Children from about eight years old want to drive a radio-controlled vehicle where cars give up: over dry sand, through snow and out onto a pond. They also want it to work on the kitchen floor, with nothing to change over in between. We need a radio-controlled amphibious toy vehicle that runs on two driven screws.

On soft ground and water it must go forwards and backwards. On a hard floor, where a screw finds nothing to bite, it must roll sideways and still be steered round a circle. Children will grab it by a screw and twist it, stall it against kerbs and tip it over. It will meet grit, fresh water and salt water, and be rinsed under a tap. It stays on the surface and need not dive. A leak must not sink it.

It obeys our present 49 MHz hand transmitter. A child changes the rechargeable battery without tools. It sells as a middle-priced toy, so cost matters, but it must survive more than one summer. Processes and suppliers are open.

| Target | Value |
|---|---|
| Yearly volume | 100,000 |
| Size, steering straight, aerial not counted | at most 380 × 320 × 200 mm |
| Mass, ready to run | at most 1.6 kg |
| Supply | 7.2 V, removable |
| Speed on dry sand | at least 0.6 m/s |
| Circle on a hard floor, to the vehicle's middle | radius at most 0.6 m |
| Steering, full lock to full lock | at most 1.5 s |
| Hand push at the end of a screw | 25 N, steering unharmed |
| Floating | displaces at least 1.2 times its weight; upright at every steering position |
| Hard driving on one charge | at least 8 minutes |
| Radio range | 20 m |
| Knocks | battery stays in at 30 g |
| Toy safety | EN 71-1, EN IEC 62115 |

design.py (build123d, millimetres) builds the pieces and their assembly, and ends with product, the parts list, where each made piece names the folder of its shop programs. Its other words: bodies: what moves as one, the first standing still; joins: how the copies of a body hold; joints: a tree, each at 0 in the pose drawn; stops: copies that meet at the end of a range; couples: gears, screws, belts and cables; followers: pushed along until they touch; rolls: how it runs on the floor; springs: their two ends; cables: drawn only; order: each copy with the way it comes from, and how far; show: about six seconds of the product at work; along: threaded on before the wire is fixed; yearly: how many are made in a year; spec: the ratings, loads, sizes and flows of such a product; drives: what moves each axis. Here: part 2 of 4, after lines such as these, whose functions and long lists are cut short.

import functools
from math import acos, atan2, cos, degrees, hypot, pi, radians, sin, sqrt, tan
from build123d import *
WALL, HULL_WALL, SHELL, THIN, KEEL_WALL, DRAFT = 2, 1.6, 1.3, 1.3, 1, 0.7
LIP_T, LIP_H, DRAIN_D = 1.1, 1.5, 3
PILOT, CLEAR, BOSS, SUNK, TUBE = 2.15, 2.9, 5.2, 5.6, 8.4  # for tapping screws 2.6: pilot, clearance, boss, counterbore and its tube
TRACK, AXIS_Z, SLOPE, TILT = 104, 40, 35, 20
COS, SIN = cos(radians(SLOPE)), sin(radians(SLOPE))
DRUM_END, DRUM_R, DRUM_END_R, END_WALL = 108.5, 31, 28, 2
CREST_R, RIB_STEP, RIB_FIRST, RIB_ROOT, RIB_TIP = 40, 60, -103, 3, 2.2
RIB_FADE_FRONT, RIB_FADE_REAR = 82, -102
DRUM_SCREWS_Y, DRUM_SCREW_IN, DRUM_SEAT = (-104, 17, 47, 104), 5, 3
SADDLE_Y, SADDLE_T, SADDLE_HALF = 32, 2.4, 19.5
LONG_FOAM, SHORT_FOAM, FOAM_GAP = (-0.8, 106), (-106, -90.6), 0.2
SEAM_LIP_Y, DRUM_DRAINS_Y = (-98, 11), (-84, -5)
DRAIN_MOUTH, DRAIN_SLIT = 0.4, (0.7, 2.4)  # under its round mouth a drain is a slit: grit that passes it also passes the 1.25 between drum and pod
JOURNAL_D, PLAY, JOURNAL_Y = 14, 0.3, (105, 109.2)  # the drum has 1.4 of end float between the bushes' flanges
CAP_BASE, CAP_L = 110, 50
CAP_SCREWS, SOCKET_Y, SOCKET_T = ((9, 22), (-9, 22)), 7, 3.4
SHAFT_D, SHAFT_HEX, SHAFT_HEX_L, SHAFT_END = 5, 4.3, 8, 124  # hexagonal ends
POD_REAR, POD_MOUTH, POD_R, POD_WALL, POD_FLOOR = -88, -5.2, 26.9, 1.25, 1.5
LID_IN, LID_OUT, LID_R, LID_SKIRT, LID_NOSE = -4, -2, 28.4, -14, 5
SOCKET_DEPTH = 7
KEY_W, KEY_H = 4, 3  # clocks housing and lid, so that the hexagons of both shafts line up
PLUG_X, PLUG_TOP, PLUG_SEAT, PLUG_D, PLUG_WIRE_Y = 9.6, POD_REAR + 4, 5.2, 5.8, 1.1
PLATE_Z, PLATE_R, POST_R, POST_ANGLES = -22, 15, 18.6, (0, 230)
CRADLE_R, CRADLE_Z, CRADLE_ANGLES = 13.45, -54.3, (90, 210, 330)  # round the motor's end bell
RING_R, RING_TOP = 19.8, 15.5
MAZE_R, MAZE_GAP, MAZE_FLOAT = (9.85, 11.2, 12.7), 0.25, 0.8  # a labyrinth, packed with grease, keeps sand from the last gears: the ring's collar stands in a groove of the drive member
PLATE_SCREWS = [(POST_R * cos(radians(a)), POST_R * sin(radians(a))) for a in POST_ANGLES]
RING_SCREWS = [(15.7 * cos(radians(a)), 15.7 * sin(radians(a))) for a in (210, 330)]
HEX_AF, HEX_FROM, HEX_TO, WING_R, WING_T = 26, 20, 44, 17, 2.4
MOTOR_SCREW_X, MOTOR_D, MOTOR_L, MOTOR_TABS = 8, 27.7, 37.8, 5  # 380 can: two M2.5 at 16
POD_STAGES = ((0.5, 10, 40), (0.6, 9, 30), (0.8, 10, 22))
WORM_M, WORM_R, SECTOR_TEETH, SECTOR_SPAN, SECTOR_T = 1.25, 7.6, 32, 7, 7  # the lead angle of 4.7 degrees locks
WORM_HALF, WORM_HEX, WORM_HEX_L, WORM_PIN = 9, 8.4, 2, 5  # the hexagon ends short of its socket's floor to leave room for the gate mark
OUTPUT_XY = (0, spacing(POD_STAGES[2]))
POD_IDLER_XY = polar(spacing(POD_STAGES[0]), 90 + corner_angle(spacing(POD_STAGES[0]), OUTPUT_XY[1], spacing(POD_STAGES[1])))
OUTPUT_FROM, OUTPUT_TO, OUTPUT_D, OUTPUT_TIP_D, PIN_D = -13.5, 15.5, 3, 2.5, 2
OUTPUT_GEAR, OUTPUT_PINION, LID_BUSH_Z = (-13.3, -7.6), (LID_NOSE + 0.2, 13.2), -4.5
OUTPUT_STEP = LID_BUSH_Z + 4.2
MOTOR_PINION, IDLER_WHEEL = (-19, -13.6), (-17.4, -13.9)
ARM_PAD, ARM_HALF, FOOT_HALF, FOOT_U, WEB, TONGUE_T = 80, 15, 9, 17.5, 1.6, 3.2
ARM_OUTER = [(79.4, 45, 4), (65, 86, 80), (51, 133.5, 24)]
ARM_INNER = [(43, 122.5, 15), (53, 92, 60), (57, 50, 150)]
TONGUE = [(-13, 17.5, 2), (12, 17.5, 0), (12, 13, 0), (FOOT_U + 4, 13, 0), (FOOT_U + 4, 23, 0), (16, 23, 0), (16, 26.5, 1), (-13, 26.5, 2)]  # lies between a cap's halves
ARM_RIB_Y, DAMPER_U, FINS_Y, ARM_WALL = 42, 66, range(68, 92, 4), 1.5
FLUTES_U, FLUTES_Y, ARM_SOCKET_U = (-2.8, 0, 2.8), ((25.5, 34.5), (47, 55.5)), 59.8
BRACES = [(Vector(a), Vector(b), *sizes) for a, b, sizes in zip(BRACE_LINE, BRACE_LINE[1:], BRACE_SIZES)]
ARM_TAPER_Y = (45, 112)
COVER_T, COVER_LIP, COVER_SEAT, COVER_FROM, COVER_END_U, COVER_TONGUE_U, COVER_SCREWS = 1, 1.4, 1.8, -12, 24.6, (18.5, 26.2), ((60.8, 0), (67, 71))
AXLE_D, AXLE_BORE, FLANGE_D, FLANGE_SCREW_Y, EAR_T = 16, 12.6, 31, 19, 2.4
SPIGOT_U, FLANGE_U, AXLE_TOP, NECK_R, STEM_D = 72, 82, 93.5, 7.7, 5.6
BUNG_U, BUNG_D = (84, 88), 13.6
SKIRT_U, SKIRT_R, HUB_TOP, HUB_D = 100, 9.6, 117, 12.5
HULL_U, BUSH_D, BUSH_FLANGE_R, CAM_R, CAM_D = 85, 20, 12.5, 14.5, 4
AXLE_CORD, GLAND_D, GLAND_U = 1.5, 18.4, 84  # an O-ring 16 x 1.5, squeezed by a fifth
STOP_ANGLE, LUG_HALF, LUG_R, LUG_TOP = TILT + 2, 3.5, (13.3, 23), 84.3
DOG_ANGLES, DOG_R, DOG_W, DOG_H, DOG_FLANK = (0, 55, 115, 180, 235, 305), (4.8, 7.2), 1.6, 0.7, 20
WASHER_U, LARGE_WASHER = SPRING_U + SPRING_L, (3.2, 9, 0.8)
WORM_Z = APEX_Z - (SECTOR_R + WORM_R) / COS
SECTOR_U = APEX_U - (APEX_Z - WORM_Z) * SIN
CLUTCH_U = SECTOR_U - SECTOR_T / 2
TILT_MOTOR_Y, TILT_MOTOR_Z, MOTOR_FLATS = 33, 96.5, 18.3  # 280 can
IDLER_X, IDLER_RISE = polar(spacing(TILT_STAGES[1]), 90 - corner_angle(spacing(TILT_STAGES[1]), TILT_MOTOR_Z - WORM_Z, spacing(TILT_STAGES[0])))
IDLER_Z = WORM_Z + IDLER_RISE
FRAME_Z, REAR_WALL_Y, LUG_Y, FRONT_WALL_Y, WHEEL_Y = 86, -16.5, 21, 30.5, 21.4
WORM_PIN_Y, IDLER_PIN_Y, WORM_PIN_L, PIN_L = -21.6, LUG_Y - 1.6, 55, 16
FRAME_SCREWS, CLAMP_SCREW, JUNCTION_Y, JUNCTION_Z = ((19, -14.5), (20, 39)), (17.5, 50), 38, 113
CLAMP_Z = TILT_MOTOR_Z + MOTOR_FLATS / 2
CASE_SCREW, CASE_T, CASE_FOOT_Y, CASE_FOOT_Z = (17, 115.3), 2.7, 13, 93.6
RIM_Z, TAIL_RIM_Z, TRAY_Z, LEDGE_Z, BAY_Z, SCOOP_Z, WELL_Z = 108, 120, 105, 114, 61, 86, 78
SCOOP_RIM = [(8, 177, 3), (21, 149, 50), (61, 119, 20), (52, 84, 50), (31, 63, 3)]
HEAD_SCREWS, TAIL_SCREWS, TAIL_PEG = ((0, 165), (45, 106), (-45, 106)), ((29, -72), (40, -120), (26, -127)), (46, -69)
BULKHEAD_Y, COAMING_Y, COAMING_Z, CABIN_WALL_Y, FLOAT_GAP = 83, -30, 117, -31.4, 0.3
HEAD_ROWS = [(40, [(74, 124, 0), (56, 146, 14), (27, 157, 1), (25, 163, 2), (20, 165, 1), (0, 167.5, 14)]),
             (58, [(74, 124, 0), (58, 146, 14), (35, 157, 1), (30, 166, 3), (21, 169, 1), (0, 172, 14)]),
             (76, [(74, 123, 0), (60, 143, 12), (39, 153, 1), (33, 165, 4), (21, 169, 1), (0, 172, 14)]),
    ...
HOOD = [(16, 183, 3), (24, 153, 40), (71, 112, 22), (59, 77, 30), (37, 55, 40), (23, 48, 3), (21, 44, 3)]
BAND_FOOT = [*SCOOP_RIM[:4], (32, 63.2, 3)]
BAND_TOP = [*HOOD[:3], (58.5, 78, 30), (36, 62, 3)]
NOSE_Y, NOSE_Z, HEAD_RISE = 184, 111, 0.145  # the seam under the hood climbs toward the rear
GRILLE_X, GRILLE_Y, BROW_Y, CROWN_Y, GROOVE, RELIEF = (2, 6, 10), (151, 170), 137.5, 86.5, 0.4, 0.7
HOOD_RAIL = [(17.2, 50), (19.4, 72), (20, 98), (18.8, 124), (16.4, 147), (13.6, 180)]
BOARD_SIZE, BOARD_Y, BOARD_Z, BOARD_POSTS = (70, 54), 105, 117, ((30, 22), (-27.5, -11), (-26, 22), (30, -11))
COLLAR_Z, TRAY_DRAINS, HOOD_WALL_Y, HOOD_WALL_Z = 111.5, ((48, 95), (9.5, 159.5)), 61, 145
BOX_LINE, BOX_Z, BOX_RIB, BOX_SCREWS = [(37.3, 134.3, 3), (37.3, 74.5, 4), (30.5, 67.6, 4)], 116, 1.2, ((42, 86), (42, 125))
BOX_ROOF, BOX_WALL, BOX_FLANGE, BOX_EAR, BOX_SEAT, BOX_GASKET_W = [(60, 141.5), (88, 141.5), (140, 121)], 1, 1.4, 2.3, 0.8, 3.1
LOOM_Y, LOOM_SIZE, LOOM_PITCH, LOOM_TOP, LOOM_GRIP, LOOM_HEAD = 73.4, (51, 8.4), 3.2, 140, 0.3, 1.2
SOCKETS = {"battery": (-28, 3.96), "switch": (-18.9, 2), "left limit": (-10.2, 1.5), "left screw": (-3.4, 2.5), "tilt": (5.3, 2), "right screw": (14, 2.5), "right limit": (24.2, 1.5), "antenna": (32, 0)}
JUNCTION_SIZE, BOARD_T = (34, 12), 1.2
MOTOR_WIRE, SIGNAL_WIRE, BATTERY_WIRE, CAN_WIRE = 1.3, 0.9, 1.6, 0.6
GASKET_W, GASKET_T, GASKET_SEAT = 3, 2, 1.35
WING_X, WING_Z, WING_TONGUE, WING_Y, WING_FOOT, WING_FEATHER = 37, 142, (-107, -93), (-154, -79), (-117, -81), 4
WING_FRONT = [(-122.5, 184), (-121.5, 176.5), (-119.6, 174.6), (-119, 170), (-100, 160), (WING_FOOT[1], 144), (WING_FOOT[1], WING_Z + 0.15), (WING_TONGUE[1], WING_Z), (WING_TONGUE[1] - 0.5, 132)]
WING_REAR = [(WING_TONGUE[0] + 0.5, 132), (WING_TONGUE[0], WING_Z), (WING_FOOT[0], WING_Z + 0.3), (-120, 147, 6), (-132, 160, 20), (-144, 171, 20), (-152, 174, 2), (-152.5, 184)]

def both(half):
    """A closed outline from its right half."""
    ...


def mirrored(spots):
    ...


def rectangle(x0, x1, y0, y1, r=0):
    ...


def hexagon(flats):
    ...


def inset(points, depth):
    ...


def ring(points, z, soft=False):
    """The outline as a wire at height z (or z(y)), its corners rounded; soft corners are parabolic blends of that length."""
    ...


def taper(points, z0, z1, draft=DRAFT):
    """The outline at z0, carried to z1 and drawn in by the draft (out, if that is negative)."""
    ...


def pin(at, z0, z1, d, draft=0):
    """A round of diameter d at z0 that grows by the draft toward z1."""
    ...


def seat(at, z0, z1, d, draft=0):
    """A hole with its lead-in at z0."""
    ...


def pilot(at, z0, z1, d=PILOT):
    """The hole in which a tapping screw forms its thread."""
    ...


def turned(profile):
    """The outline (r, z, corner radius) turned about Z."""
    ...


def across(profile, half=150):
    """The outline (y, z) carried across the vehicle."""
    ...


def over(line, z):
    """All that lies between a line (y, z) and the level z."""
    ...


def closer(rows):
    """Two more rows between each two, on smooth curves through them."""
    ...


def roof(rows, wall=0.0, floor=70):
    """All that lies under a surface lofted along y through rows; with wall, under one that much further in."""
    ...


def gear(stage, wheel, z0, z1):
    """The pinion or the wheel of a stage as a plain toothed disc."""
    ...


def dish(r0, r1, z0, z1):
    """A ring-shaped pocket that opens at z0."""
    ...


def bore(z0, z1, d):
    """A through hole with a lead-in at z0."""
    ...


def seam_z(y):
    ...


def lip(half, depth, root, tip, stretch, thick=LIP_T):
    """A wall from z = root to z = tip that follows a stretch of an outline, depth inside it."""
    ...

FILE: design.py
def band_skin(wall=0.0):
    """The head's flaring middle piece, with its walls carried on upward."""
    knee = lambda y: seam_z(y) - 0.6 + wall / 2
    rings = [ring(inset(both(BAND_FOOT), wall * 0.8), RIM_Z + wall), ring(inset(both(BAND_TOP), wall * 1.1), knee), ring(inset(both(BAND_TOP), 0.35 + wall * 0.67), lambda y: knee(y) + 28)]
    return Solid.make_loft(rings, ruled=True)


BOARD_SPOTS = [(x, BOARD_Y + y) for x, y in BOARD_POSTS]
LOOM_SLOT = rectangle(-LOOM_SIZE[0] / 2, LOOM_SIZE[0] / 2, LOOM_Y - LOOM_SIZE[1] / 2, LOOM_Y + LOOM_SIZE[1] / 2, 3)  # passes the battery's plug
LOOM = [(name, k) for name in SOCKETS for k in range(1 if name == "antenna" else 2)]
LOOM_X = {wire: (n - (len(LOOM) - 1) / 2) * LOOM_PITCH for n, wire in enumerate(LOOM)}
LOOM_D = {wire: BATTERY_WIRE if wire[0] == "battery" else MOTOR_WIRE if wire[0].endswith(("screw", "tilt")) else SIGNAL_WIRE for wire in LOOM}
BOX_LID_Z = BOX_Z + GASKET_SEAT
BOX_GASKET = [inset(both(BOX_LINE), way * BOX_GASKET_W / 2) for way in (-1, 1)]


def make_head_tray():
    """Its drains lie outside the receiver's box."""
    coaming = taper(inset(both(BOX_LINE), -BOX_RIB / 2), BOX_Z, RIM_Z, -DRAFT) - taper(inset(both(BOX_LINE), BOX_RIB / 2), BOX_Z, RIM_Z, DRAFT)
    with BuildPart() as tray:
        add(band_skin())
        add(band_skin(SHELL), mode=Mode.SUBTRACT)
        add(over([(200, seam_z(200)), (75, seam_z(75)), (64.5, 149), (50, 149)], 200), mode=Mode.SUBTRACT)
        add([pin(at, BOARD_Z, RIM_Z + 1, BOSS, DRAFT) for at in BOARD_SPOTS])
        add([pin(at, BOX_LID_Z + BOX_SEAT, RIM_Z + 1, BOSS, DRAFT) for at in mirrored(BOX_SCREWS)])
        add([coaming & band_skin(SHELL / 2), taper(inset(LOOM_SLOT, -SHELL), RIM_Z + 1, COLLAR_Z)])
        add([lip(SCOOP_RIM, 2.4, RIM_Z + 0.5, RIM_Z - LIP_H, stretch) for stretch in ((66.5, BULKHEAD_Y - 1), (BULKHEAD_Y + 1, NOSE_Y))])
        add([pin(at, RIM_Z + SHELL + 1.2, RIM_Z + 1, TUBE - 0.2, DRAFT) for at in HEAD_SCREWS[1:]])
        add([pin(at, RIM_Z + SHELL, RIM_Z + 5, BOSS + 0.3, 10) for at in HEAD_SCREWS[1:]], mode=Mode.SUBTRACT)  # seats for the hood's bosses
        add([pilot(at, BOARD_Z, RIM_Z + 1.6) for at in BOARD_SPOTS] + [pin(at, RIM_Z - 1, RIM_Z + 4, CLEAR) for at in HEAD_SCREWS], mode=Mode.SUBTRACT)
        add([pilot(at, BOX_LID_Z + BOX_SEAT, RIM_Z + 1.6) for at in mirrored(BOX_SCREWS)], mode=Mode.SUBTRACT)
        add([taper(LOOM_SLOT, COLLAR_Z, RIM_Z - 1, -0.6), *[pin(at, RIM_Z - 1, RIM_Z + WALL, DRAIN_D) for at in mirrored(TRAY_DRAINS)]], mode=Mode.SUBTRACT)
    return tray.part


def make_receiver_lid():
    """Its ears stop on the tray's posts, which leaves the gasket squeezed by a third."""
    room = lambda wall: taper(inset(BOX_GASKET[1], -wall), BOX_LID_Z, HOOD_WALL_Z, 1.5) & over([(y, z + wall * 1.05) for y, z in BOX_ROOF], RIM_Z)
    with BuildPart() as lid:
        add([room(BOX_WALL), taper(inset(BOX_GASKET[0], -0.2), BOX_LID_Z, BOX_LID_Z + BOX_FLANGE)])
        add([pin(at, BOX_LID_Z, BOX_LID_Z + BOX_EAR, BOSS + 2.8, -1) for at in mirrored(BOX_SCREWS)])
        add(room(0), mode=Mode.SUBTRACT)
        for at in mirrored(BOX_SCREWS):
            add([seat(at, BOX_LID_Z, BOX_LID_Z + BOX_SEAT, BOSS + 0.15), pin(at, BOX_LID_Z, BOX_LID_Z + BOX_EAR, CLEAR)], mode=Mode.SUBTRACT)
    return lid.part


def make_receiver_gasket():
    """Self-adhesive closed-cell foam under the lid's flange."""
    with BuildPart() as gasket:
        add(taper(BOX_GASKET[0], 0, GASKET_T, 0))
        add(taper(BOX_GASKET[1], 0, GASKET_T, 0), mode=Mode.SUBTRACT)
    return gasket.part


def make_loom_bung():
    """The wires are threaded through it when the loom is made. Pushed into the tray's slot from below, it is squeezed round each of them."""
    body = inset(LOOM_SLOT, -LOOM_GRIP)
    with BuildPart() as bung:
        add([taper(inset(LOOM_SLOT, -LOOM_HEAD), RIM_Z, RIM_Z - LOOM_HEAD, 2), taper(body, RIM_Z, COLLAR_Z - 0.8, 0), taper(body, COLLAR_Z - 0.8, COLLAR_Z, 35)])
        add([pin((LOOM_X[wire], LOOM_Y), RIM_Z - WALL, COLLAR_Z + 1, LOOM_D[wire]) for wire in LOOM], mode=Mode.SUBTRACT)
    return bung.part


HOOD_LINE = [(220, seam_z(220)), (76, seam_z(76)), (62, 138), (50, 152), (20, 156)]


@functools.cache
def hood_skin(wall=0.0):
    return (taper(inset(both(HOOD), wall - 0.7), 106 - wall, 180, 2.5) & roof(HEAD_ROWS, wall)).solid()


def make_hood():
    marks = [rectangle(s * x - 0.9, s * x + 0.9, *GRILLE_Y, 0.85) for x in GRILLE_X for s in (1, -1)]
    marks += [both([(16, CROWN_Y + 5.5, 2), (15, CROWN_Y - 5.5, 4)])]
    shoulder = [(half[2][0] + 1.6, y) for y, half in closer(HEAD_ROWS) if 63 < y < 145]
    marks += [[(s * (x - 0.7), y) for x, y in line] + [(s * (x + 0.7), y) for x, y in line[::-1]] for line in (HOOD_RAIL, shoulder) for s in (1, -1)]
    bars = [rectangle(x - 0.8, x + 0.8, *GRILLE_Y, 0.75) for x in range(2 - GRILLE_X[-1], GRILLE_X[-1], GRILLE_X[1] - GRILLE_X[0])]
    raised = Compound([taper(outline, 115, 150, 0) for outline in (*bars, both([(15, BROW_Y + 3.5, 2), (13, BROW_Y - 2.5, 3)]))]) & roof(HEAD_ROWS, -RELIEF)
    under = roof(HEAD_ROWS, GROOVE)
    bosses = [pin(at, RIM_Z + SHELL, 160, BOSS, 0.55) for at in HEAD_SCREWS]
    baffle = taper(rectangle(-60, 60, HOOD_WALL_Y - 0.5, HOOD_WALL_Y + 0.5), HOOD_WALL_Z, 180, -0.55)  # laps behind the tray's rear wall
    with BuildPart() as hood:
        add(hood_skin())
        add(raised)  # brow and the grille's bars
        add(Compound([taper(mark, 105, 180, 0) for mark in marks]) - under, mode=Mode.SUBTRACT)  # grille, crown, the lines beside them and those along the shoulders
        add(hood_skin(SHELL).cut(*bosses, baffle), mode=Mode.SUBTRACT)
        add(over(HOOD_LINE, 50).cut(*bosses), mode=Mode.SUBTRACT)
        add([pilot(at, RIM_Z + SHELL, RIM_Z + SHELL + deep) for at, deep in zip(HEAD_SCREWS, (10.5, 21, 21))], mode=Mode.SUBTRACT)
    return hood.part


def wing_section(feather=0.0):
    """The hoop seen lengthwise; its underside rises by feather toward the trailing edge."""
    x, z = WING_X, WING_Z
    outer = [(0, 177, 0), (28.5, 176.4), (28.7, 179.4, 1.3), (31.5, 179.4, 1.3), (31.7, 176.1), (43, 175, 12), (51.4, 160, 9), (x + 2.2, z + 2, 3), (x + 2.2, z - 0.1)]
    tongue = [(x + 1.2, z - 0.1), (x + 1.2, z - SHELL), (x + 1.9, z - SHELL), (x + 1.9, z - SHELL - 1.2), (x + 0.6, z - 7), (x - 1.1, z - 7), (x - 1.1, z - 0.1)]
    inner = [(x - 2.2, z - 0.1), (x - 2.2, z + 3, 5), (47.4, 160.4, 6), (41, 171.6, 9), (30, 171.2 + feather / 2, 0)]
    half = outer + tongue + inner
    return [*half, (0, 170.2 + feather, 0), *[(-p[0], *p[1:]) for p in half[:0:-1]]]


def make_wing():
    """A hoop that leaves its mould lengthwise. Each foot has a barbed tongue."""
    draft = (WING_Y[1] - WING_Y[0]) * tan(radians(0.55))
    with BuildPart() as wing:
        loft([Plane.XZ * Face(ring(section, -y)) for section, y in ((inset(wing_section(WING_FEATHER), draft), WING_Y[0]), (wing_section(), WING_Y[1]))], ruled=True)
        add(across(WING_FRONT + WING_REAR), mode=Mode.INTERSECT)
    return wing.part


# ---------------------------------------------------------------- Pontoons
RIB_RISE = RIB_STEP / 180  # mm along the drum for each degree round it
RIB_TOPS = range(RIB_FIRST, int(DRUM_END), RIB_STEP)


def core_r(y):
    return DRUM_R - (DRUM_R - DRUM_END_R) * (y / DRUM_END) ** 2


def crest_r(y):
    """The ribs run out slowly at the front and in a round at the rear."""
    front = max(y - RIB_FADE_FRONT, 0) / (DRUM_END - RIB_FADE_FRONT)
    rear = max(RIB_FADE_REAR - y, 0) / (DRUM_END + RIB_FADE_REAR)
    full = CREST_R - 2 * min(max(-y - 60, 0) / 45, 1) ** 2
    return full - (full - core_r(y) - 0.5) * min((front ** 2 + rear ** 3) * 1.25, 1) if front or rear else full


def barrel(wall, y0, y1):
    """The drum's core about Y, less wall; its ends have draft."""
    reach = DRUM_END + 3
    bow = Edge.make_bezier((core_r(reach) - wall, -reach), (2 * DRUM_R - core_r(reach) - wall, 0), (core_r(reach) - wall, reach))
    outline = Wire([bow, *Wire.make_polygon([bow @ 1, (0, reach), (0, -reach), bow @ 0], close=False).edges()])
    whole = Solid.revolve(Face(outline).rotate(Axis.Y, 90), 360, Axis.Y)
    return (whole & taper(rectangle(-60, 60, y0, y1), -LIP_H * bool(wall), 50)).solid()


def drum_room(share=1.0):
    return barrel(THIN * share, -DRUM_END + END_WALL * share, DRUM_END - END_WALL * share)


def rib(top):
    """Half a turn of a right-handed rib that passes over the drum's top at y = top."""
    ends = [max(-96, (2.2 - DRUM_END - top) / RIB_RISE), min(96, (DRUM_END - 2.2 - top) / RIB_RISE)]
    count = max(round((ends[1] - ends[0]) / (5 if top == RIB_FIRST else 10)), 4)
    sections = []
    for k in range(count + 1):
        angle = ends[0] + (ends[1] - ends[0]) * k / count
        y = top + angle * RIB_RISE
        foot, tip = core_r(y) - 1.4, crest_r(y)
        shoulder = tip - 0.8
        at = lambda r, dy: Vector(r * sin(radians(angle)), y + dy, r * cos(radians(angle)))
        points = [at(foot, RIB_ROOT / 2), at(foot, -RIB_ROOT / 2), at(shoulder, -RIB_TIP / 2), at(shoulder, RIB_TIP / 2)]
        crown = Edge.make_bezier(points[2], at(tip + 0.8, 0), points[3])
        sections.append(Wire([Edge.make_line(points[0], points[1]), Edge.make_line(points[1], points[2]), crown, Edge.make_line(points[3], points[0])]))
    return Solid.make_loft(sections)


DRUM_SCREWS = mirrored([(round(core_r(y) - DRUM_SCREW_IN, 1), y) for y in DRUM_SCREWS_Y])


def drum_counterbores():
    return [pin(at, DRUM_SEAT, 50, SUNK - 0.2, 0.6) for at in DRUM_SCREWS]


def drum_drain(y):
    """A shallow round mouth, and under it a slit that widens inward, so that nothing lodges in it."""
    floor, (wide, long) = core_r(y) - DRAIN_MOUTH, DRAIN_SLIT
    return pin((0, y), floor, 35, DRAIN_D, 2).fuse(taper(rectangle(-wide / 2, wide / 2, y - long / 2, y + long / 2, 0.3), floor, floor - THIN - 0.5, -12))


def drum_journals():
    return Solid.make_cylinder((JOURNAL_D + PLAY) / 2, 2 * DRUM_END + 2, Plane.XZ.offset(-DRUM_END - 1))


@functools.cache
def drum_shell():
    """What all four halves share: the seam lies on z = 0."""
    with BuildPart() as shell:
        add(barrel(0, -DRUM_END, DRUM_END))
        add([rib(top) & taper(rectangle(-60, 60, -120, 120), 0, 50, 0) for top in RIB_TOPS])
        add(drum_room(), mode=Mode.SUBTRACT)
        add([drum_journals(), *map(drum_drain, DRUM_DRAINS_Y)], mode=Mode.SUBTRACT)
        saddle = taper(rectangle(-SADDLE_HALF, SADDLE_HALF, SADDLE_Y, SADDLE_Y + SADDLE_T), 0, 35, -0.6) & drum_room(0.5)
        for hole in (hexagon(HEX_AF + 0.2), [(-WING_R - 0.4, -1), (WING_R + 0.4, -1), (WING_R + 0.2, WING_T / 2 + 0.05), (-WING_R - 0.2, WING_T / 2 + 0.05)]):
            saddle -= taper(hole, -SADDLE_Y - 5, -SADDLE_Y + 5, 0).moved(Location(Plane.XZ))
        add(saddle)
        add(taper(rectangle(-9, 9, SHORT_FOAM[1] + 0.1, SHORT_FOAM[1] + 1.4), 21, 35, -1) & drum_room(0.5))  # keeps the short foam off the pod
    return shell.part


def drum_half(hand, screwed):
    """Along the pod, where no screw has room, a lip on one half laps into a rebate in the other."""
    y0, y1 = SEAM_LIP_Y
    with BuildPart() as half:
        add(drum_shell())
        if screwed:
            add([pin(at, 0, 35, TUBE - 0.2, 0.6) & drum_room(0.5) for at in DRUM_SCREWS])
            add(drum_counterbores() + [pin(at, -1, 5, CLEAR) for at in DRUM_SCREWS], mode=Mode.SUBTRACT)
            add([pin(at, 1, -1, BOSS - 0.6, 10) for at in DRUM_SCREWS], mode=Mode.SUBTRACT)
            add(barrel(THIN / 2, y0 - PLAY, y1 + PLAY) & taper(rectangle(-40, 40, -120, 120), -1, LIP_H + 0.1, 0), mode=Mode.SUBTRACT)
        else:
            add([pin(at, 0, 35, BOSS + 1.2, 0.6) & drum_room(0.5) for at in DRUM_SCREWS])
            add([pin(at, -1, 0, BOSS - 0.8, 10) for at in DRUM_SCREWS])  # spigots that line up the halves
            add([pilot(at, -1, 11.5) for at in DRUM_SCREWS], mode=Mode.SUBTRACT)
            add((barrel(THIN / 2 + 0.05, y0, y1) - drum_room()) & taper(rectangle(-40, 40, -120, 120), -LIP_H, 0, 0))
        if hand < 0:
            mirror(about=Plane.YZ, mode=Mode.REPLACE)
    return half.part


def make_right_inner_drum():
    return drum_half(1, True)


def make_right_outer_drum():
    return drum_half(1, False)


def make_left_inner_drum():
    return drum_half(-1, True)


def make_left_outer_drum():
    return drum_half(-1, False)


def foam_hollow(long):
    """The room that pod, drive member, shaft, bush and wires need."""
    shaft, bush, nose = SHAFT_D / 2 + 1.2, JOURNAL_D / 2 + 1.2, RING_R + 1.3
    steps = [(nose, -5), (nose - 0.3, HEX_FROM + 3), (shaft, HEX_FROM + 3.6), (shaft, 103.5), (bush, 104), (bush, 112)] if long else [(bush, -112), (bush, -100), (11.6, -94), (11.6, -85)]
    room = turned([(0, steps[0][1]), *steps, (0, steps[-1][1])]).rotate(Axis.Z, 90).rotate(Axis.X, -90)
    if long:
        member = taper(hexagon(HEX_AF + 0.8), 2 - HEX_FROM, -HEX_TO - 2, 0).moved(Location(Plane.XZ)) & taper(rectangle(-30, 30, 0, HEX_TO + 0.8), -20, 20, 1)
        room = room.fuse(member, taper(rectangle(-WING_R - 2.6, WING_R + 2.6, HEX_FROM - 2, HEX_TO - 1.4), -2, WING_T / 2 + 0.5, 2)).clean()
    return room


def foam(long):
    y0, y1 = LONG_FOAM if long else SHORT_FOAM
    with BuildPart() as block:
        add(barrel(THIN + FOAM_GAP, y0 - 1, y1 + 1))
        add(taper(rectangle(-40, 40, y0, y1), 0, 35, 1.5), mode=Mode.INTERSECT)
        add(foam_hollow(long), mode=Mode.SUBTRACT)
        for x, y in DRUM_SCREWS:  # notches for the bosses
            if y0 < y < y1:
                r = TUBE / 2 + FOAM_GAP
                ys = (y - r - 9 * (y - y0 < 8), y + r + 9 * (y1 - y < 8))
                reach = RING_R / 2 if 0 < y < HEX_FROM else abs(x) - r
                add(taper(rectangle(*sorted((reach * x / abs(x), 1.8 * x)), *ys, 3), -1, 35, -1.5), mode=Mode.SUBTRACT)
        if long:
            slot = taper(rectangle(-40, 40, SADDLE_Y - 0.3, SADDLE_Y + SADDLE_T + 0.3), -1, 35, -1.5)  # for the drum's saddle
            flanks = [taper(rectangle(*sorted((s * (SADDLE_HALF + 1), s * 45)), 0, 60), -2, 14, 1.5) for s in (-1, 1)]
            add(slot.cut(*flanks), mode=Mode.SUBTRACT)
    return block.part


def make_long_foam():
    return foam(True)


def make_short_foam():
    return foam(False)


def bullet(wall=0.0):
    """A cap's half above z = 0, its tip toward +Y; with wall, the room inside it."""
    r, tip = DRUM_END_R - wall, CAP_L - wall
    nose = Edge.make_bezier((r + 0.1, -1), (r - 2.3, 0.48 * tip), (0.52 * r, tip), (0, tip))
    outline = Wire([nose, Edge.make_line((0, tip), (0, -1)), Edge.make_line((0, -1), nose @ 0)])
    whole = Solid.revolve(Face(outline).rotate(Axis.Y, 90), 360, Axis.Y)
    return (whole & taper(rectangle(-40, 40, wall, 60), -1 * bool(wall), 40)).solid()


def cap_openings():
    """Half the hexagon for the journal bush, and the notch for the arm's foot."""
    foot = rectangle(FOOT_U - 4, 35, ARM_INNER[0][1] - CAP_BASE - 0.1, ARM_OUTER[-1][1] - CAP_BASE + 0.1)
    return [taper(hexagon(JOURNAL_D + 0.1), -3, 1, 0).moved(Location(Plane.XZ)), taper(inset(foot, -0.02), -1, FOOT_HALF + 0.1, 0.6)]


def cap(hand, screwed):
    stop = SHAFT_END - CAP_BASE + 0.1
    with BuildPart() as shell:
        add(bullet())
        if not screwed:
            add([taper(rectangle(-0.5, 0.5, 13, 46), 8, 35, -1) - bullet(GROOVE), pin((0, 8), 20, 35, 6, 1) - bullet(0.3)], mode=Mode.SUBTRACT)  # styling line and its round mark
        add(bullet(THIN), mode=Mode.SUBTRACT)
        add(cap_openings(), mode=Mode.SUBTRACT)
        inside = [taper(rectangle(-5, 5, SOCKET_Y, SOCKET_Y + SOCKET_T), 0, 30, -0.6), taper(rectangle(-3, 3, stop, stop + 1.6), 0, 30, -0.6)]
        inside += [pin(at, TONGUE_T / 2, 30, TUBE if screwed else BOSS, 0.6) for at in CAP_SCREWS]
        add([part & bullet(THIN / 2) for part in inside])
        add(taper(hexagon(SHAFT_HEX + 0.1), -SOCKET_Y - SOCKET_T - 1, 1 - SOCKET_Y, 0).moved(Location(Plane.XZ)), mode=Mode.SUBTRACT)
        for at in CAP_SCREWS:
            add([pin(at, TONGUE_T / 2 + WALL, 35, SUNK, DRAFT), pin(at, 0, 5, CLEAR)] if screwed else pilot(at, TONGUE_T / 2, 15.5), mode=Mode.SUBTRACT)
        if hand < 0:
            mirror(about=Plane.YZ, mode=Mode.REPLACE)
    return shell.part


CAP_FOAM_Z = TONGUE_T / 2 + FOAM_GAP


def cap_foam_reliefs():
    """Room for the bush, and on either hand for the arm's foot and the wires."""
    foot = [(FOOT_U - 0.6, 11.8), (35, 11.8), (35, 24.2), (FOOT_U - 0.6, 24.2)]
    wires = [(9.6, -2), (9.6, 5), (FOOT_U + 2, 15), (FOOT_U + 2, 22), (8, 22), (3, 12)]
    rooms = [taper([(s * x, y) for x, y in foot], 0, FOOT_HALF + 0.6, 1.5) for s in (1, -1)]
    return taper(both(wires), 0, 5.6, 1.5).fuse(*rooms, taper(rectangle(-8.6, 8.6, -1, 3.6), 0, JOURNAL_D / 2 + 0.5, 1.5)).clean()


def make_cap_foam():
    """One shape fits all eight cap shells."""
    (x, y), r, stop = CAP_SCREWS[0], TUBE / 2 + FOAM_GAP, SHAFT_END - CAP_BASE + 2.1
    slots = both([(x + r, y + r, r - 0.5), (x + r, stop - 2, 2), (5.3, stop - 4, 1), (5.3, SOCKET_Y - 0.3, 0.5)][::-1] + [(x - r, y + r, r - 0.5), (x - r, stop, 1)])
    with BuildPart() as block:
        add(bullet(THIN + FOAM_GAP))
        add(taper(rectangle(-40, 40, THIN + 0.3, 60), CAP_FOAM_Z, 30, 1.5), mode=Mode.INTERSECT)
        add([taper(slots, 0, 30, -1), cap_foam_reliefs()], mode=Mode.SUBTRACT)
    return block.part


def make_upper_cap_a():
    return cap(1, False)


def make_upper_cap_b():
    return cap(-1, False)


def make_lower_cap_a():
    return cap(1, True)


def make_lower_cap_b():
    return cap(-1, True)


def arm_outline(end):
    half = [*ARM_OUTER, (end, ARM_OUTER[-1][1], 0), (end, ARM_INNER[0][1], 0), *ARM_INNER]
    return [*half, *[(u, -y, r) for u, y, r in half[::-1]]]


def dampers(wall=0.0):
    """The mock dampers on the arm's upper side; with wall, their hollows."""
    steps = [(2.6, 23), (5.6, 25), (5.6, 35), (4, 36.5), (4, 45), (6, 46.5), (6, 56), (3, 63)]
    steps = [(r - wall, y + wall * (1 if k in (0, 1, 4, 5) else -1) * 0.6) for k, (r, y) in enumerate(steps)]
    whole = turned([(0, steps[0][1] - 0.6), *steps, (0, steps[-1][1] + 0.6)]).rotate(Axis.Z, 90).rotate(Axis.X, -90)
    return [whole.rotate(Axis.Z, turn).moved(Pos(DAMPER_U, 0, 0)) for turn in (0, 180)]


ALONG_U = Location(Plane.YZ)


def braces():
    """Those of one half; the wires lie across their middles."""
    for a, b, thick, deep in BRACES:
        side = (b - a).normalized().cross(Vector(0, 0, thick / 2 + 0.05))
        yield taper([(p.X, p.Y) for p in (a - side, b - side, b + side, a + side)], 5, -deep, 0.6)


def arm_edge(down=0.0):
    """The line (y, z) of the walls' lower edges, or one that much lower."""
    half = [(ARM_TAPER_Y[0], -ARM_HALF - down), (ARM_TAPER_Y[1], -FOOT_HALF - down), (CAP_BASE + CAP_L, -FOOT_HALF - down)]
    return [*[(-y, z) for y, z in half[::-1]], *half]


def arm_edge_z(y):
    y0, y1 = ARM_TAPER_Y
    return -ARM_HALF + (ARM_HALF - FOOT_HALF) * min(max((abs(y) - y0) / (y1 - y0), 0), 1)


COVER_BOSSES = sorted({(u, s * y) for u, y in COVER_SCREWS for s in (1, -1)})


def arm_sockets():
    """The axle's seat and the pilot holes of its two screws, all along u."""
    socket = turned([(0, 61), (5, 61), (AXLE_D / 2, SPIGOT_U - 0.5), (AXLE_D / 2 + 0.1, ARM_PAD - 0.5), (AXLE_D / 2 + 0.6, ARM_PAD), (0, ARM_PAD)])
    return [hole.moved(ALONG_U) for hole in [socket] + [pilot((s * FLANGE_SCREW_Y, 0), ARM_PAD, ARM_PAD - 8) for s in (1, -1)]]

def make_arm():
    """X is u; the web lies on z = 0."""
    height = [*arm_edge(), *[(y, -z) for y, z in arm_edge()[::-1]]]
    bracing = [copy for brace in braces() for copy in (brace, brace.mirror(Plane.XZ))]
    square = lambda s, half: rectangle(ARM_SOCKET_U - half, ARM_SOCKET_U + half, s * ARM_RIB_Y - half, s * ARM_RIB_Y + half)
    flutes = Compound([taper(rectangle(DAMPER_U + du - 0.35, DAMPER_U + du + 0.35, *sorted((s * y0, s * y1))), 3, 8, -1) for du in FLUTES_U for y0, y1 in FLUTES_Y for s in (1, -1)])
    with BuildPart() as arm:
        for way in (1, -1):
            side = taper(arm_outline(FOOT_U), 0, way * (ARM_HALF + 1), 0.6)
            pocket = taper(inset(arm_outline(FOOT_U - 6), ARM_WALL), way * WEB / 2, way * (ARM_HALF + 2), -0.6)
            ribs = [taper(rectangle(50, 85, s * ARM_RIB_Y - 0.9, s * ARM_RIB_Y + 0.9), 0, ARM_HALF - 1 if way > 0 else COVER_LIP + 0.2 - ARM_HALF, 0.6) for s in (1, -1)]
            ribs += [taper(rectangle(50, 85, s * y - 0.7, s * y + 0.7), 0, 6.5, 1) for y in FINS_Y for s in (1, -1) if way > 0]
            ribs += [taper(square(s, 2.4), 0, ARM_HALF - 1, 0.6) for s in (1, -1)] if way > 0 else bracing + [pin(at, -ARM_HALF - 1, 0, BOSS - 0.2, 0.6) for at in COVER_BOSSES]
            add(side - pocket.cut(*ribs))
        add(across(height), mode=Mode.INTERSECT)
        add(turned([(0, 58), (7.2, 58), (10.2, SPIGOT_U - 1), (11, ARM_PAD - 1.5), (0, ARM_PAD - 1.5)]).moved(ALONG_U))  # hub
        add(pin((0, 0), ARM_PAD - 1.5, ARM_PAD, FLANGE_D - 4).moved(ALONG_U))
        add([turned([(0, ARM_PAD - 10), (BOSS / 2 + 0.3, ARM_PAD - 9), (BOSS / 2 + 0.3, ARM_PAD), (0, ARM_PAD)]).moved(ALONG_U * Pos(s * FLANGE_SCREW_Y, 0, 0)) for s in (1, -1)])
        add([body & taper(rectangle(50, 85, -70, 70), 0, 10, 0) for body in dampers()])
        add([taper(rectangle(DAMPER_U + du - 0.7, DAMPER_U + du + 0.7, -24, 24), 0, 3.2, 5) for du in (-1.6, 1.6)])  # piston rods
        add([taper([(u, s * (CAP_BASE + y), r) for u, y, r in TONGUE], -TONGUE_T / 2, TONGUE_T / 2, 0) for s in (1, -1)])
        add([hollow.cut(*bracing[:4]) for hollow in dampers(ARM_WALL)], mode=Mode.SUBTRACT)
        add([flutes - dampers(0.4), *[taper(square(s, 1.1), WEB / 2 + 1, ARM_HALF, -0.6) for s in (1, -1)]], mode=Mode.SUBTRACT)
        add(arm_sockets(), mode=Mode.SUBTRACT)
        add(taper(rectangle(DAMPER_U - 2.6, DAMPER_U + 2.6, -ARM_RIB_Y - 3, ARM_RIB_Y + 3), -WEB / 2, -ARM_HALF - 1, -1), mode=Mode.SUBTRACT)  # wire way
        add([pin((u, s * (CAP_BASE + y)), -2, 2, CLEAR) for u, y in CAP_SCREWS for s in (1, -1)], mode=Mode.SUBTRACT)
        add([pilot((u, y), arm_edge_z(y) - 0.2, -5 if not y else -WEB) for u, y in COVER_BOSSES], mode=Mode.SUBTRACT)
    return arm.part


def arm_cover(hand):
    """Lies on the walls' lower edges, with a lip inside each wall."""
    low, high, room = -ARM_HALF - WALL, COVER_LIP - FOOT_HALF + 1, inset(arm_outline(FOOT_U - 6), ARM_WALL)
    layer = lambda z0, z1: across([*arm_edge(z0), *arm_edge(z1)[::-1]])
    reach = lambda u, y, z0, z1: taper(rectangle(u, 90, y, CAP_BASE + CAP_L), z0, z1, 0.6)
    lips = taper(room, low, high, 0.6) - taper(inset(room, COVER_T), low, high, -0.6)
    tongue = taper(room, -FOOT_HALF, COVER_T - FOOT_HALF, 0.6) & taper(rectangle(*COVER_TONGUE_U, CAP_BASE, CAP_BASE + CAP_L), -FOOT_HALF, high, 0.6)
    with BuildPart() as cover:
        add(lips & layer(0.5, -COVER_LIP) & reach(COVER_TONGUE_U[1] - 1, COVER_FROM + 1, low, high))
        add([pin(at, low, high, BOSS + 0.4, 0.6) for at in COVER_SCREWS], mode=Mode.SUBTRACT)
        add(taper(arm_outline(FOOT_U), high, low, 0.6) & layer(COVER_T, 0) & reach(COVER_END_U, COVER_FROM, high, low))
        add([tongue, *[pin((u, y), arm_edge_z(y) - COVER_SEAT, arm_edge_z(y) - COVER_T / 2, BOSS + 0.2, 5) for u, y in COVER_SCREWS]])
        add([pin(at, low - 1, high, CLEAR) for at in COVER_SCREWS], mode=Mode.SUBTRACT)
        add(taper(rectangle(ARM_INNER[-1][0] - 1, COVER_SCREWS[0][0], -1, 1), low - 1, high, 0), mode=Mode.SUBTRACT)  # clears the arm's gate mark
        if hand < 0:
            mirror(about=Plane.XZ, mode=Mode.REPLACE)
    return cover.part


def make_right_arm_cover():
    return arm_cover(1)


def make_left_arm_cover():
    return arm_cover(-1)


def dogs(more=0.0):
    """The clutch's dogs on the axle's end; grown by more, the sector's notches."""
    dog = taper(inset(rectangle(*DOG_R, -DOG_W / 2, DOG_W / 2), -more), CLUTCH_U, CLUTCH_U + DOG_H + 2 * more, DOG_FLANK)
    return [dog.rotate(Axis.Z, angle) for angle in DOG_ANGLES]


def wire_slot():
    return taper(rectangle(-1.45, 1.45, -9, -3.6), AXLE_TOP + 2.5, CLUTCH_U + 1, -0.6)


def make_axle():
    """Z is u. The wires pass a bung in its bore and leave by a slot in its neck; its stem carries the clutch's spring."""
    r, bore_r, cap = AXLE_D / 2, AXLE_BORE / 2, CLUTCH_U - 2.5
    with BuildPart() as axle:
        add(turned([(bore_r + 0.22, SPIGOT_U), (r - 0.5, SPIGOT_U), (r - 0.08, SPIGOT_U + 0.5), (r, ARM_PAD), (FLANGE_D / 2, ARM_PAD), (FLANGE_D / 2 - 0.1, FLANGE_U), (r, FLANGE_U),
                    (r - 0.15, AXLE_TOP - 0.6), (NECK_R, AXLE_TOP), (NECK_R - 0.14, CLUTCH_U - 0.3), (NECK_R - 0.3, CLUTCH_U), (STEM_D / 2, CLUTCH_U), (STEM_D / 2 - 0.11, WASHER_U - 0.3),
                    (STEM_D / 2 - 0.4, WASHER_U), (0, WASHER_U), (0, cap), (bore_r - 0.65, cap), (bore_r - 0.5, BUNG_U[1]), (bore_r, BUNG_U[1])]))
        add([taper(rectangle(-5.5, 5.5, *sorted((s * (BUSH_FLANGE_R + 0.4), s * (FLANGE_SCREW_Y + 4.5))), 4), ARM_PAD, ARM_PAD + EAR_T, 1) for s in (1, -1)])  # ears
        add(taper(rectangle(-LUG_R[1], -LUG_R[0], -LUG_HALF, LUG_HALF, 0.8), ARM_PAD, LUG_TOP))  # stop lug
        add(taper(inset(rectangle(-LUG_R[1], -LUG_R[0], -LUG_HALF, LUG_HALF, 0.8), WALL), ARM_PAD, LUG_TOP - WALL, 2), mode=Mode.SUBTRACT)
        add(dogs())
        add([pin((0, s * FLANGE_SCREW_Y), ARM_PAD - 1, HULL_U, CLEAR) for s in (1, -1)], mode=Mode.SUBTRACT)
        add([wire_slot(), pilot((0, 0), WASHER_U, CLUTCH_U - 0.3)], mode=Mode.SUBTRACT)
    return axle.part


def make_axle_bung():
    """Pushed up to the shoulder in the axle's bore, it is squeezed round both wires."""
    r, (z0, z1) = BUNG_D / 2, BUNG_U
    with BuildPart() as bung:
        add(turned([(0, z0), (r, z0), (r - 0.05, z1 - 1.2), (r - 0.8, z1), (0, z1)]))
        add([pin((s * PLUG_WIRE_Y, 0), z0 - 1, z1 + 1, MOTOR_WIRE) for s in (1, -1)], mode=Mode.SUBTRACT)
    return bung.part


def make_axle_bush():
    """Solvent-cemented into the hull by its seat and its flange, so that no water gets round it; its bore is greased. The axle's flange closes the gland of its O-ring."""
    r, out, face = AXLE_D / 2 + 0.1, BUSH_D / 2 - 0.03, FLANGE_U + 0.1
    with BuildPart() as bush:
        add(turned([(GLAND_D / 2 + 0.3, face), (BUSH_FLANGE_R - 0.05, face), (BUSH_FLANGE_R, HULL_U), (out, HULL_U), (out - 0.03, HULL_U + 2.6), (out - 0.3, AXLE_TOP - 1.5), (out - 0.8, AXLE_TOP - 1),
                    (r - 0.09, AXLE_TOP - 1), (r + 0.03, GLAND_U), (GLAND_D / 2, GLAND_U), (GLAND_D / 2, face + 0.3)]))
    return bush.part


def make_journal_bush():
    """Stands still in the cap; the drum turns on it, and the wires pass through it. Z points out of the drum."""
    start, flange = JOURNAL_Y
    with BuildPart() as bush:
        add(turned([(0, start), (JOURNAL_D / 2 - 0.5, start), (JOURNAL_D / 2 - 0.04, start + 0.5), (JOURNAL_D / 2, flange), (10, flange), (10, CAP_BASE), (0, CAP_BASE)]))
        add(taper(hexagon(JOURNAL_D), CAP_BASE, CAP_BASE + 3, 1))
        add(bore(start, CAP_BASE + 4, SHAFT_D + 0.05), mode=Mode.SUBTRACT)
        add([taper(rectangle(3.6, 5.6, -2.1, 2.1, 0.9), start - 1, CAP_BASE + 4, -0.6).rotate(Axis.Z, 90 * k) for k in range(4)], mode=Mode.SUBTRACT)
    return bush.part


FRONT_SHAFT_L = SHAFT_END - LID_NOSE + SOCKET_DEPTH
REAR_SHAFT_L = SHAFT_END + POD_REAR + SOCKET_DEPTH


def support_shaft(length):
    with BuildPart() as shaft:
        Cylinder(SHAFT_D / 2, length, align=(Align.CENTER, Align.CENTER, Align.MIN))
        chamfer(shaft.edges().filter_by(GeomType.CIRCLE), 0.4)
        for z in (0, length - SHAFT_HEX_L):
            with BuildSketch(Plane.XY.offset(z)):
                Circle(SHAFT_D)
                RegularPolygon(SHAFT_HEX / 2, 6, major_radius=False, mode=Mode.SUBTRACT)
            extrude(amount=SHAFT_HEX_L, mode=Mode.SUBTRACT)
    return shaft.part


def make_front_shaft():
    return support_shaft(FRONT_SHAFT_L)


def make_rear_shaft():
    return support_shaft(REAR_SHAFT_L)


def shaft_socket(mouth, way):
    return taper(hexagon(SHAFT_HEX + 0.05), mouth + way * SOCKET_DEPTH, mouth, -0.6).fuse(pin((0, 0), mouth + way * 0.5, mouth, 4.4, 45))


def pod_skin(share=0.0):
    w, floor = POD_WALL * share, POD_REAR + POD_FLOOR * share
    mouth = POD_MOUTH + 0.01 * bool(share)
    shoulder = [] if share else [(POD_R - 0.1, LID_SKIRT - 3), (LID_R - 0.3, LID_SKIRT - 0.8), (LID_R - 0.3, LID_SKIRT), (POD_R + 0.13, LID_SKIRT)]
    return turned([(0, floor), (25.5 - w, floor, 4 - w), (26.15 - w, -58, 200), *shoulder, (POD_R - w, mouth), (0, mouth)])


def key_notch():
    """In the lid's skirt, for the housing's key."""
    return taper(rectangle(-KEY_W / 2 - 0.1, KEY_W / 2 + 0.1, POD_R - 1, LID_R + 1), LID_SKIRT - 1, LID_SKIRT + KEY_H + 0.2, 3)


def make_pod_housing():
    """The lid's skirt is solvent-cemented round it and stops on its shoulder, which leaves the lid seal squeezed by a fifth. It goes home only with its notch over the key."""
    cradle = across([(CRADLE_R - 0.3, POD_REAR + 1), (CRADLE_R, CRADLE_Z - 1.5), (CRADLE_R + 1.5, CRADLE_Z), (POD_R, CRADLE_Z), (POD_R, POD_REAR + 1)], 2)
    cradle &= taper(rectangle(-0.45, 0.45, 0, POD_R + 1), CRADLE_Z, POD_REAR, -0.55)
    with BuildPart() as pod:
        add(pod_skin())
        add(pod_skin(1).cut(*[cradle.rotate(Axis.Z, angle - 90) for angle in CRADLE_ANGLES]), mode=Mode.SUBTRACT)
        add([pin((0, 0), POD_REAR + SOCKET_DEPTH + POD_FLOOR, POD_REAR + 1, 8.2, 1), pin((PLUG_X, 0), PLUG_TOP, POD_REAR + 1, PLUG_SEAT + 2.8, 1)])
        add(taper(rectangle(-KEY_W / 2, KEY_W / 2, POD_R - 0.6, LID_R - 0.4), LID_SKIRT, LID_SKIRT + KEY_H, 3))
        add([shaft_socket(POD_REAR, 1), seat((PLUG_X, 0), PLUG_TOP, POD_REAR - 1, PLUG_SEAT)], mode=Mode.SUBTRACT)
    return pod.part


def make_wire_plug():
    """Pushed into its seat from inside, it is squeezed by a fifth round both wires."""
    r, z = PLUG_D / 2, PLUG_TOP
    with BuildPart() as plug:
        add(turned([(0, POD_REAR), (r - 0.5, POD_REAR), (r, POD_REAR + 1), (r, z), (r + 0.9, z), (r + 0.85, z + 1.2), (0, z + 1.2)]))
        add([pin((0, s * PLUG_WIRE_Y), POD_REAR - 1, z + 2, MOTOR_WIRE) for s in (1, -1)], mode=Mode.SUBTRACT)
    return plug.part


def make_pod_lid():
    gear_top, lip = OUTPUT_GEAR[1] + 0.2, POD_R - 1.8
    with BuildPart() as lid:
        add(turned([(0, LID_OUT), (LID_R - 0.15, LID_OUT, 1), (LID_R, LID_SKIRT), (POD_R + 0.5, LID_SKIRT), (POD_R + 0.21, LID_SKIRT + 0.5), (POD_R + 0.08, LID_IN),
                    (lip, LID_IN), (lip - 0.05, POD_MOUTH - 1), (lip - 1.15, POD_MOUTH - 1), (lip - 1.2, LID_IN), (0, LID_IN)]))
        add([pin((0, 0), LID_NOSE, LID_OUT, 8.2, 1), pin(OUTPUT_XY, gear_top, LID_IN, 8, 1), pin(OUTPUT_XY, LID_BUSH_Z + 4, LID_OUT, 9, 1), pin(POD_IDLER_XY, gear_top, LID_IN, 4.6, 1)])
        add([pin(at, PLATE_Z + WALL, LID_IN, BOSS, 0.6) for at in PLATE_SCREWS] + [pin(at, RING_TOP - WALL, LID_OUT, BOSS, 0.6) for at in RING_SCREWS])
        add([pilot(at, PLATE_Z + WALL, LID_IN - 0.5) for at in PLATE_SCREWS] + [pilot(at, RING_TOP - WALL, LID_OUT + 0.5) for at in RING_SCREWS], mode=Mode.SUBTRACT)
        add([key_notch(), shaft_socket(LID_NOSE, -1), seat(POD_IDLER_XY, gear_top, LID_IN + 0.6, PIN_D + 0.03)], mode=Mode.SUBTRACT)
        add([pin(OUTPUT_XY, LID_BUSH_Z, LID_BUSH_Z + 4, 5.96), pin(OUTPUT_XY, LID_BUSH_Z + 2.8, LID_BUSH_Z + 4, 5.96, 10)], mode=Mode.SUBTRACT)  # the bush's seat and its lead-in
        add([pin(OUTPUT_XY, LID_BUSH_Z - 1.3, LID_BUSH_Z, 4.66, 2), pin(OUTPUT_XY, -9, 0, OUTPUT_D + 0.5, 1)], mode=Mode.SUBTRACT)  # seal and shaft
    return lid.part


def make_motor_plate():
    """A collar on each ear fits round a post of the lid."""
    ear = taper([(9, -8, 0), (POST_R, -3.7, 0), (POST_R, 3.7, 0), (9, 8, 0)], PLATE_Z, PLATE_Z + WALL, 0)
    with BuildPart() as plate:
        add([pin((0, 0), PLATE_Z, PLATE_Z + WALL, 2 * PLATE_R, -1), pin(POD_IDLER_XY, PLATE_Z + 4.4, PLATE_Z + 1, 4.6, 1)])
        add([ear.rotate(Axis.Z, angle) for angle in POST_ANGLES] + [pin(at, PLATE_Z, PLATE_Z + WALL + 1.2, BOSS + 2.6, -1) for at in PLATE_SCREWS])
        add([bore(PLATE_Z, PLATE_Z + 3, 10.1), seat(POD_IDLER_XY, PLATE_Z + 4.4, PLATE_Z + 2.5, PIN_D + 0.05)], mode=Mode.SUBTRACT)
        add([seat(at, PLATE_Z + WALL + 1.2, PLATE_Z + WALL, BOSS + 0.1) for at in PLATE_SCREWS], mode=Mode.SUBTRACT)
        add([pin(at, PLATE_Z - 1, PLATE_Z + 3, CLEAR) for at in PLATE_SCREWS + mirrored([(MOTOR_SCREW_X, 0)])], mode=Mode.SUBTRACT)
    return plate.part


def make_retaining_ring():
    inner, outer, top = *MAZE_R[:2], HEX_FROM - MAZE_FLOAT
    with BuildPart() as cup:
        add(turned([(RING_R + 0.2, LID_OUT), (RING_R - 0.05, RING_TOP, 1.5), (outer, RING_TOP), (outer - 0.05, top - 0.2), (outer - 0.25, top), (inner + 0.35, top), (inner + 0.05, top - 0.3),
                    (inner, RING_TOP - WALL / 2), (inner + 0.02, RING_TOP - WALL), (RING_R - 1.05, RING_TOP - WALL), (RING_R - 0.8, LID_OUT)]))
        add([pin(at, RING_TOP - 3, RING_TOP + 1, CLEAR) for at in RING_SCREWS] + [seat(OUTPUT_XY, RING_TOP - WALL, RING_TOP + 1, OUTPUT_TIP_D + 0.1)], mode=Mode.SUBTRACT)
    return cup.part


def make_motor_pinion():
    with BuildPart() as pinion:
        add(gear(POD_STAGES[0], False, *MOTOR_PINION))
        add(bore(MOTOR_PINION[0], 0, 2.26), mode=Mode.SUBTRACT)
    return pinion.part


def make_pod_idler():
    with BuildPart() as idler:
        add([gear(POD_STAGES[0], True, *IDLER_WHEEL), gear(POD_STAGES[1], False, IDLER_WHEEL[1], OUTPUT_GEAR[1])])
        add([bore(IDLER_WHEEL[0], 0, PIN_D + 0.1), dish(3.8, 7.8, IDLER_WHEEL[0], IDLER_WHEEL[1] - WALL)], mode=Mode.SUBTRACT)  # the hub is wider than its thrust boss, to take the gate
    return idler.part


def make_output_gear():
    with BuildPart() as wheel:
        add(gear(POD_STAGES[1], True, *OUTPUT_GEAR))
        add([bore(OUTPUT_GEAR[0], 0, OUTPUT_D - 0.04), dish(3.5, 6.2, OUTPUT_GEAR[0], OUTPUT_GEAR[1] - 2)], mode=Mode.SUBTRACT)
    return wheel.part


def make_output_pinion():
    with BuildPart() as pinion:
        add([gear(POD_STAGES[2], False, OUTPUT_PINION[0], OUTPUT_PINION[1] - 0.5), pin((0, 0), OUTPUT_STEP, OUTPUT_PINION[0], 6, 1)])  # ends short of the ring to leave room for the gate mark
        add(bore(OUTPUT_STEP, 15, OUTPUT_TIP_D - 0.04), mode=Mode.SUBTRACT)
    return pinion.part


OUTPUT_PROFILE = [(0, OUTPUT_FROM), (OUTPUT_D / 2 - 0.3, OUTPUT_FROM), (OUTPUT_D / 2, OUTPUT_FROM + 0.3), (OUTPUT_D / 2, OUTPUT_STEP), (OUTPUT_TIP_D / 2, OUTPUT_STEP + 0.4),
                  (OUTPUT_TIP_D / 2, OUTPUT_TO - 0.3), (OUTPUT_TIP_D / 2 - 0.3, OUTPUT_TO), (0, OUTPUT_TO)]


def make_output_shaft():
    """Knurled under both gears. Its front end is stepped down, so that seal and bush pass over that knurl and the pinion stops on the step."""
    with BuildPart() as shaft:
        with BuildSketch(Plane.XZ):
            Polygon(*OUTPUT_PROFILE, align=None)
        revolve(axis=Axis.Z)
    return shaft.part


def make_drive_member():
    z0, z1 = OUTPUT_PINION[0] + 0.2, OUTPUT_PINION[1] + 0.2
    with BuildPart() as member:
        add([gear(POD_STAGES[2], True, z0, z1), pin((0, 0), z1, HEX_FROM, 19, 1), taper(hexagon(HEX_AF + 0.25), HEX_FROM, HEX_TO, 0.6)])
        add(dish(MAZE_R[1] + MAZE_GAP - 0.1, MAZE_R[2], HEX_FROM, RING_TOP + MAZE_FLOAT))  # the labyrinth's skirt
        add(taper(rectangle(-WING_R, WING_R, -WING_T / 2 - 0.12, WING_T / 2 + 0.12), HEX_FROM, HEX_TO - 2, 0.6))
        add(taper(rectangle(-WING_R - 2, WING_R + 2, -WING_T / 2 - 0.12, WING_T / 2 + 0.12), HEX_FROM, SADDLE_Y - 0.5, 0.6))  # these shoulders push on the drum's saddle
        add(taper(hexagon(HEX_AF - 4.2), HEX_FROM + WALL, HEX_TO + 1, -0.6), mode=Mode.SUBTRACT)
        add([dish(4.2, 7.6, HEX_FROM + WALL, z0 + 9.5), dish(4.2, 6.1, z0, z0 + 6.5), bore(z0, HEX_FROM + 3, SHAFT_D + 0.15), pin((0, 0), z1 - 1, HEX_FROM + 3, SHAFT_D + 0.15, 0.6)], mode=Mode.SUBTRACT)
    return member.part


# ---------------------------------------------------------------- Tilt drive
def gable(s):
    """Spans the worm ahead of the sectors or behind them, with a nose for a half case's foot."""
    arch = taper(both([(3.5, CASE_FOOT_Z), (12.4, FRAME_Z + 1), (12.4, FRAME_Z - 1)]), -30, 30, 0).moved(Location(Plane.XZ))
    span = taper(rectangle(-12.4, 12.4, *sorted((-s * REAR_WALL_Y, s * (LUG_Y - 0.3)))), FRAME_Z, CASE_FOOT_Z, 0.6)
    nose = taper(rectangle(-BOSS / 2, BOSS / 2, *sorted((s * (CASE_FOOT_Y - BOSS / 2), s * (LUG_Y - 1))), BOSS / 2 - 0.2), CASE_FOOT_Z, FRAME_Z, -0.6)
    return (arch & span).solid().fuse(nose)


def make_gear_frame():
    back, left, right = REAR_WALL_Y - 4, -14.6, 25
    plate = both([(14, 58, 3), (23.5, 52, 3), (27.2, 33, 3), (27.2, 18, 1), (12.5, 11, 1), (12.5, -11, 1), (22.6, -11, 2), (22.6, -18, 3), (12.5, -LUG_Y, 1)])
    window = [(-10, REAR_WALL_Y), (10, REAR_WALL_Y), (10, LUG_Y), (right, LUG_Y), (right, FRONT_WALL_Y), (left, FRONT_WALL_Y), (left, LUG_Y), (-10, LUG_Y)]
    cradle = both([(10, REAR_WALL_Y), (10, LUG_Y - 0.4), (12.4, LUG_Y - 0.4), (12.4, back + 1), (11.4, back)])
    box = taper(rectangle(left - 2.4, right + 2.1, LUG_Y - 2.4, TILT_MOTOR_Y, 1), FRAME_Z, CASE_FOOT_Z - 0.6, 0.6) - taper(rectangle(left, right, LUG_Y, FRONT_WALL_Y), FRAME_Z, CASE_FOOT_Z, -0.6)
    with BuildPart() as frame:
        add(taper(plate, FRAME_Z, FRAME_Z - WALL, 0) - taper(window, FRAME_Z + 1, FRAME_Z - 3, 0))
        add([taper(wall, FRAME_Z - WALL, WORM_Z - 6, 0.6) for wall in (cradle, rectangle(-13, 13, FRONT_WALL_Y, TILT_MOTOR_Y + 0.4))])  # these carry the worm's pin and its thrust
        add([across([(TILT_MOTOR_Y, FRAME_Z - 1), (50, FRAME_Z - 1), (TILT_MOTOR_Y, WORM_Z - 5)]) & taper(rectangle(s * 4 - 1, s * 4 + 1, 30, 55), FRAME_Z - 1, WORM_Z - 6, 0.6) for s in (1, -1)])
        add([box, gable(1), gable(-1), taper(rectangle(left - 2.4, 17, FRONT_WALL_Y, TILT_MOTOR_Y, 1), FRAME_Z, TILT_MOTOR_Z + 7, 0.6)])
        add([taper(rectangle(s * 4 - 0.8, s * 4 + 0.8, TILT_MOTOR_Y - 1, 57), FRAME_Z, TILT_MOTOR_Z - MOTOR_FLATS / 2, 1) for s in (1, -1)])  # the motor lies on these
        add([pin(at, CLAMP_Z, FRAME_Z, BOSS, 0.6) for at in mirrored([CLAMP_SCREW])])
        add([pilot(at, CLAMP_Z, FRAME_Z - 0.5) for at in mirrored([CLAMP_SCREW])] + [pilot((0, s * CASE_FOOT_Y), CASE_FOOT_Z, FRAME_Z + 1.3) for s in (1, -1)], mode=Mode.SUBTRACT)
        add([pin(at, FRAME_Z - 3, FRAME_Z + 1, CLEAR) for at in mirrored(FRAME_SCREWS)], mode=Mode.SUBTRACT)
        add([pin(at, -y0, -y1, d).moved(Location(Plane.XZ)) for at, y0, y1, d in FRAME_BORES], mode=Mode.SUBTRACT)
    return frame.part


FRAME_BORES = [((0, WORM_Z), WORM_PIN_Y, TILT_MOTOR_Y + 1, WORM_PIN + 0.05), ((IDLER_X, IDLER_Z), IDLER_PIN_Y, TILT_MOTOR_Y + 1, PIN_D + 0.05), ((0, TILT_MOTOR_Z), FRONT_WALL_Y - 0.5, TILT_MOTOR_Y + 1, 8.1)]


def make_motor_clamp():
    """Its right leg also keeps the idler's pin in."""
    top, end, start = CLAMP_Z + WALL, TILT_MOTOR_Y + 30.9, IDLER_PIN_Y + PIN_L + 0.1
    with BuildPart() as clamp:
        add(taper(both([(5, end + 1.6, 1), (5, 54, 2), (21.5, 54, 3), (21.5, 46, 3), (14.4, 46, 1), (14.4, 34.5, 1)]), CLAMP_Z, top, 0))
        add([taper(rectangle(*sorted((s * 12.15, s * 14.05)), start, 45), CLAMP_Z, IDLER_Z - 2, 0.55) for s in (1, -1)])
        add(taper(rectangle(-4, 4, end, end + 1.6), CLAMP_Z, TILT_MOTOR_Z + 4.5, 0.6))
        add([pin((0, JUNCTION_Y), JUNCTION_Z, top, BOSS, 1), pin((-10.2, JUNCTION_Y), JUNCTION_Z, top, 3.4, 1), pin((-10.2, JUNCTION_Y), JUNCTION_Z + BOARD_T, JUNCTION_Z, 1.4, 2)])
        add([pilot((0, JUNCTION_Y), JUNCTION_Z, CLAMP_Z - 1)] + [pin(at, CLAMP_Z - 1, top + 1, CLEAR) for at in mirrored([CLAMP_SCREW])], mode=Mode.SUBTRACT)
    return clamp.part


def case_barrels(wall=0.0):
    """Open seats for both sectors' hubs, with room for the clutch to lift; with wall, their outsides."""
    r, u0, u1 = HUB_D / 2 + 0.1 + wall, SECTOR_U + SECTOR_T / 2 + (DOG_H + 0.4 if wall else -1), HUB_TOP + (0.5 if wall else 3.5)
    whole = turned([(0, u0 - 0.2), (r, u0 + 0.2), (r, u1 - 0.4), (0, u1 + 0.2)])
    return [whole.moved(Location(Plane((s * TRACK, AXIS_Z, 0), x_dir=(0, 0, -1), z_dir=(-s * COS, SIN, 0)))) for s in (1, -1)]


def case_foot_hole(far):
    return pin((0, -CASE_FOOT_Y), far, CASE_FOOT_Z + CASE_T + 0.5, CLEAR).rotate(Axis.X, -90)
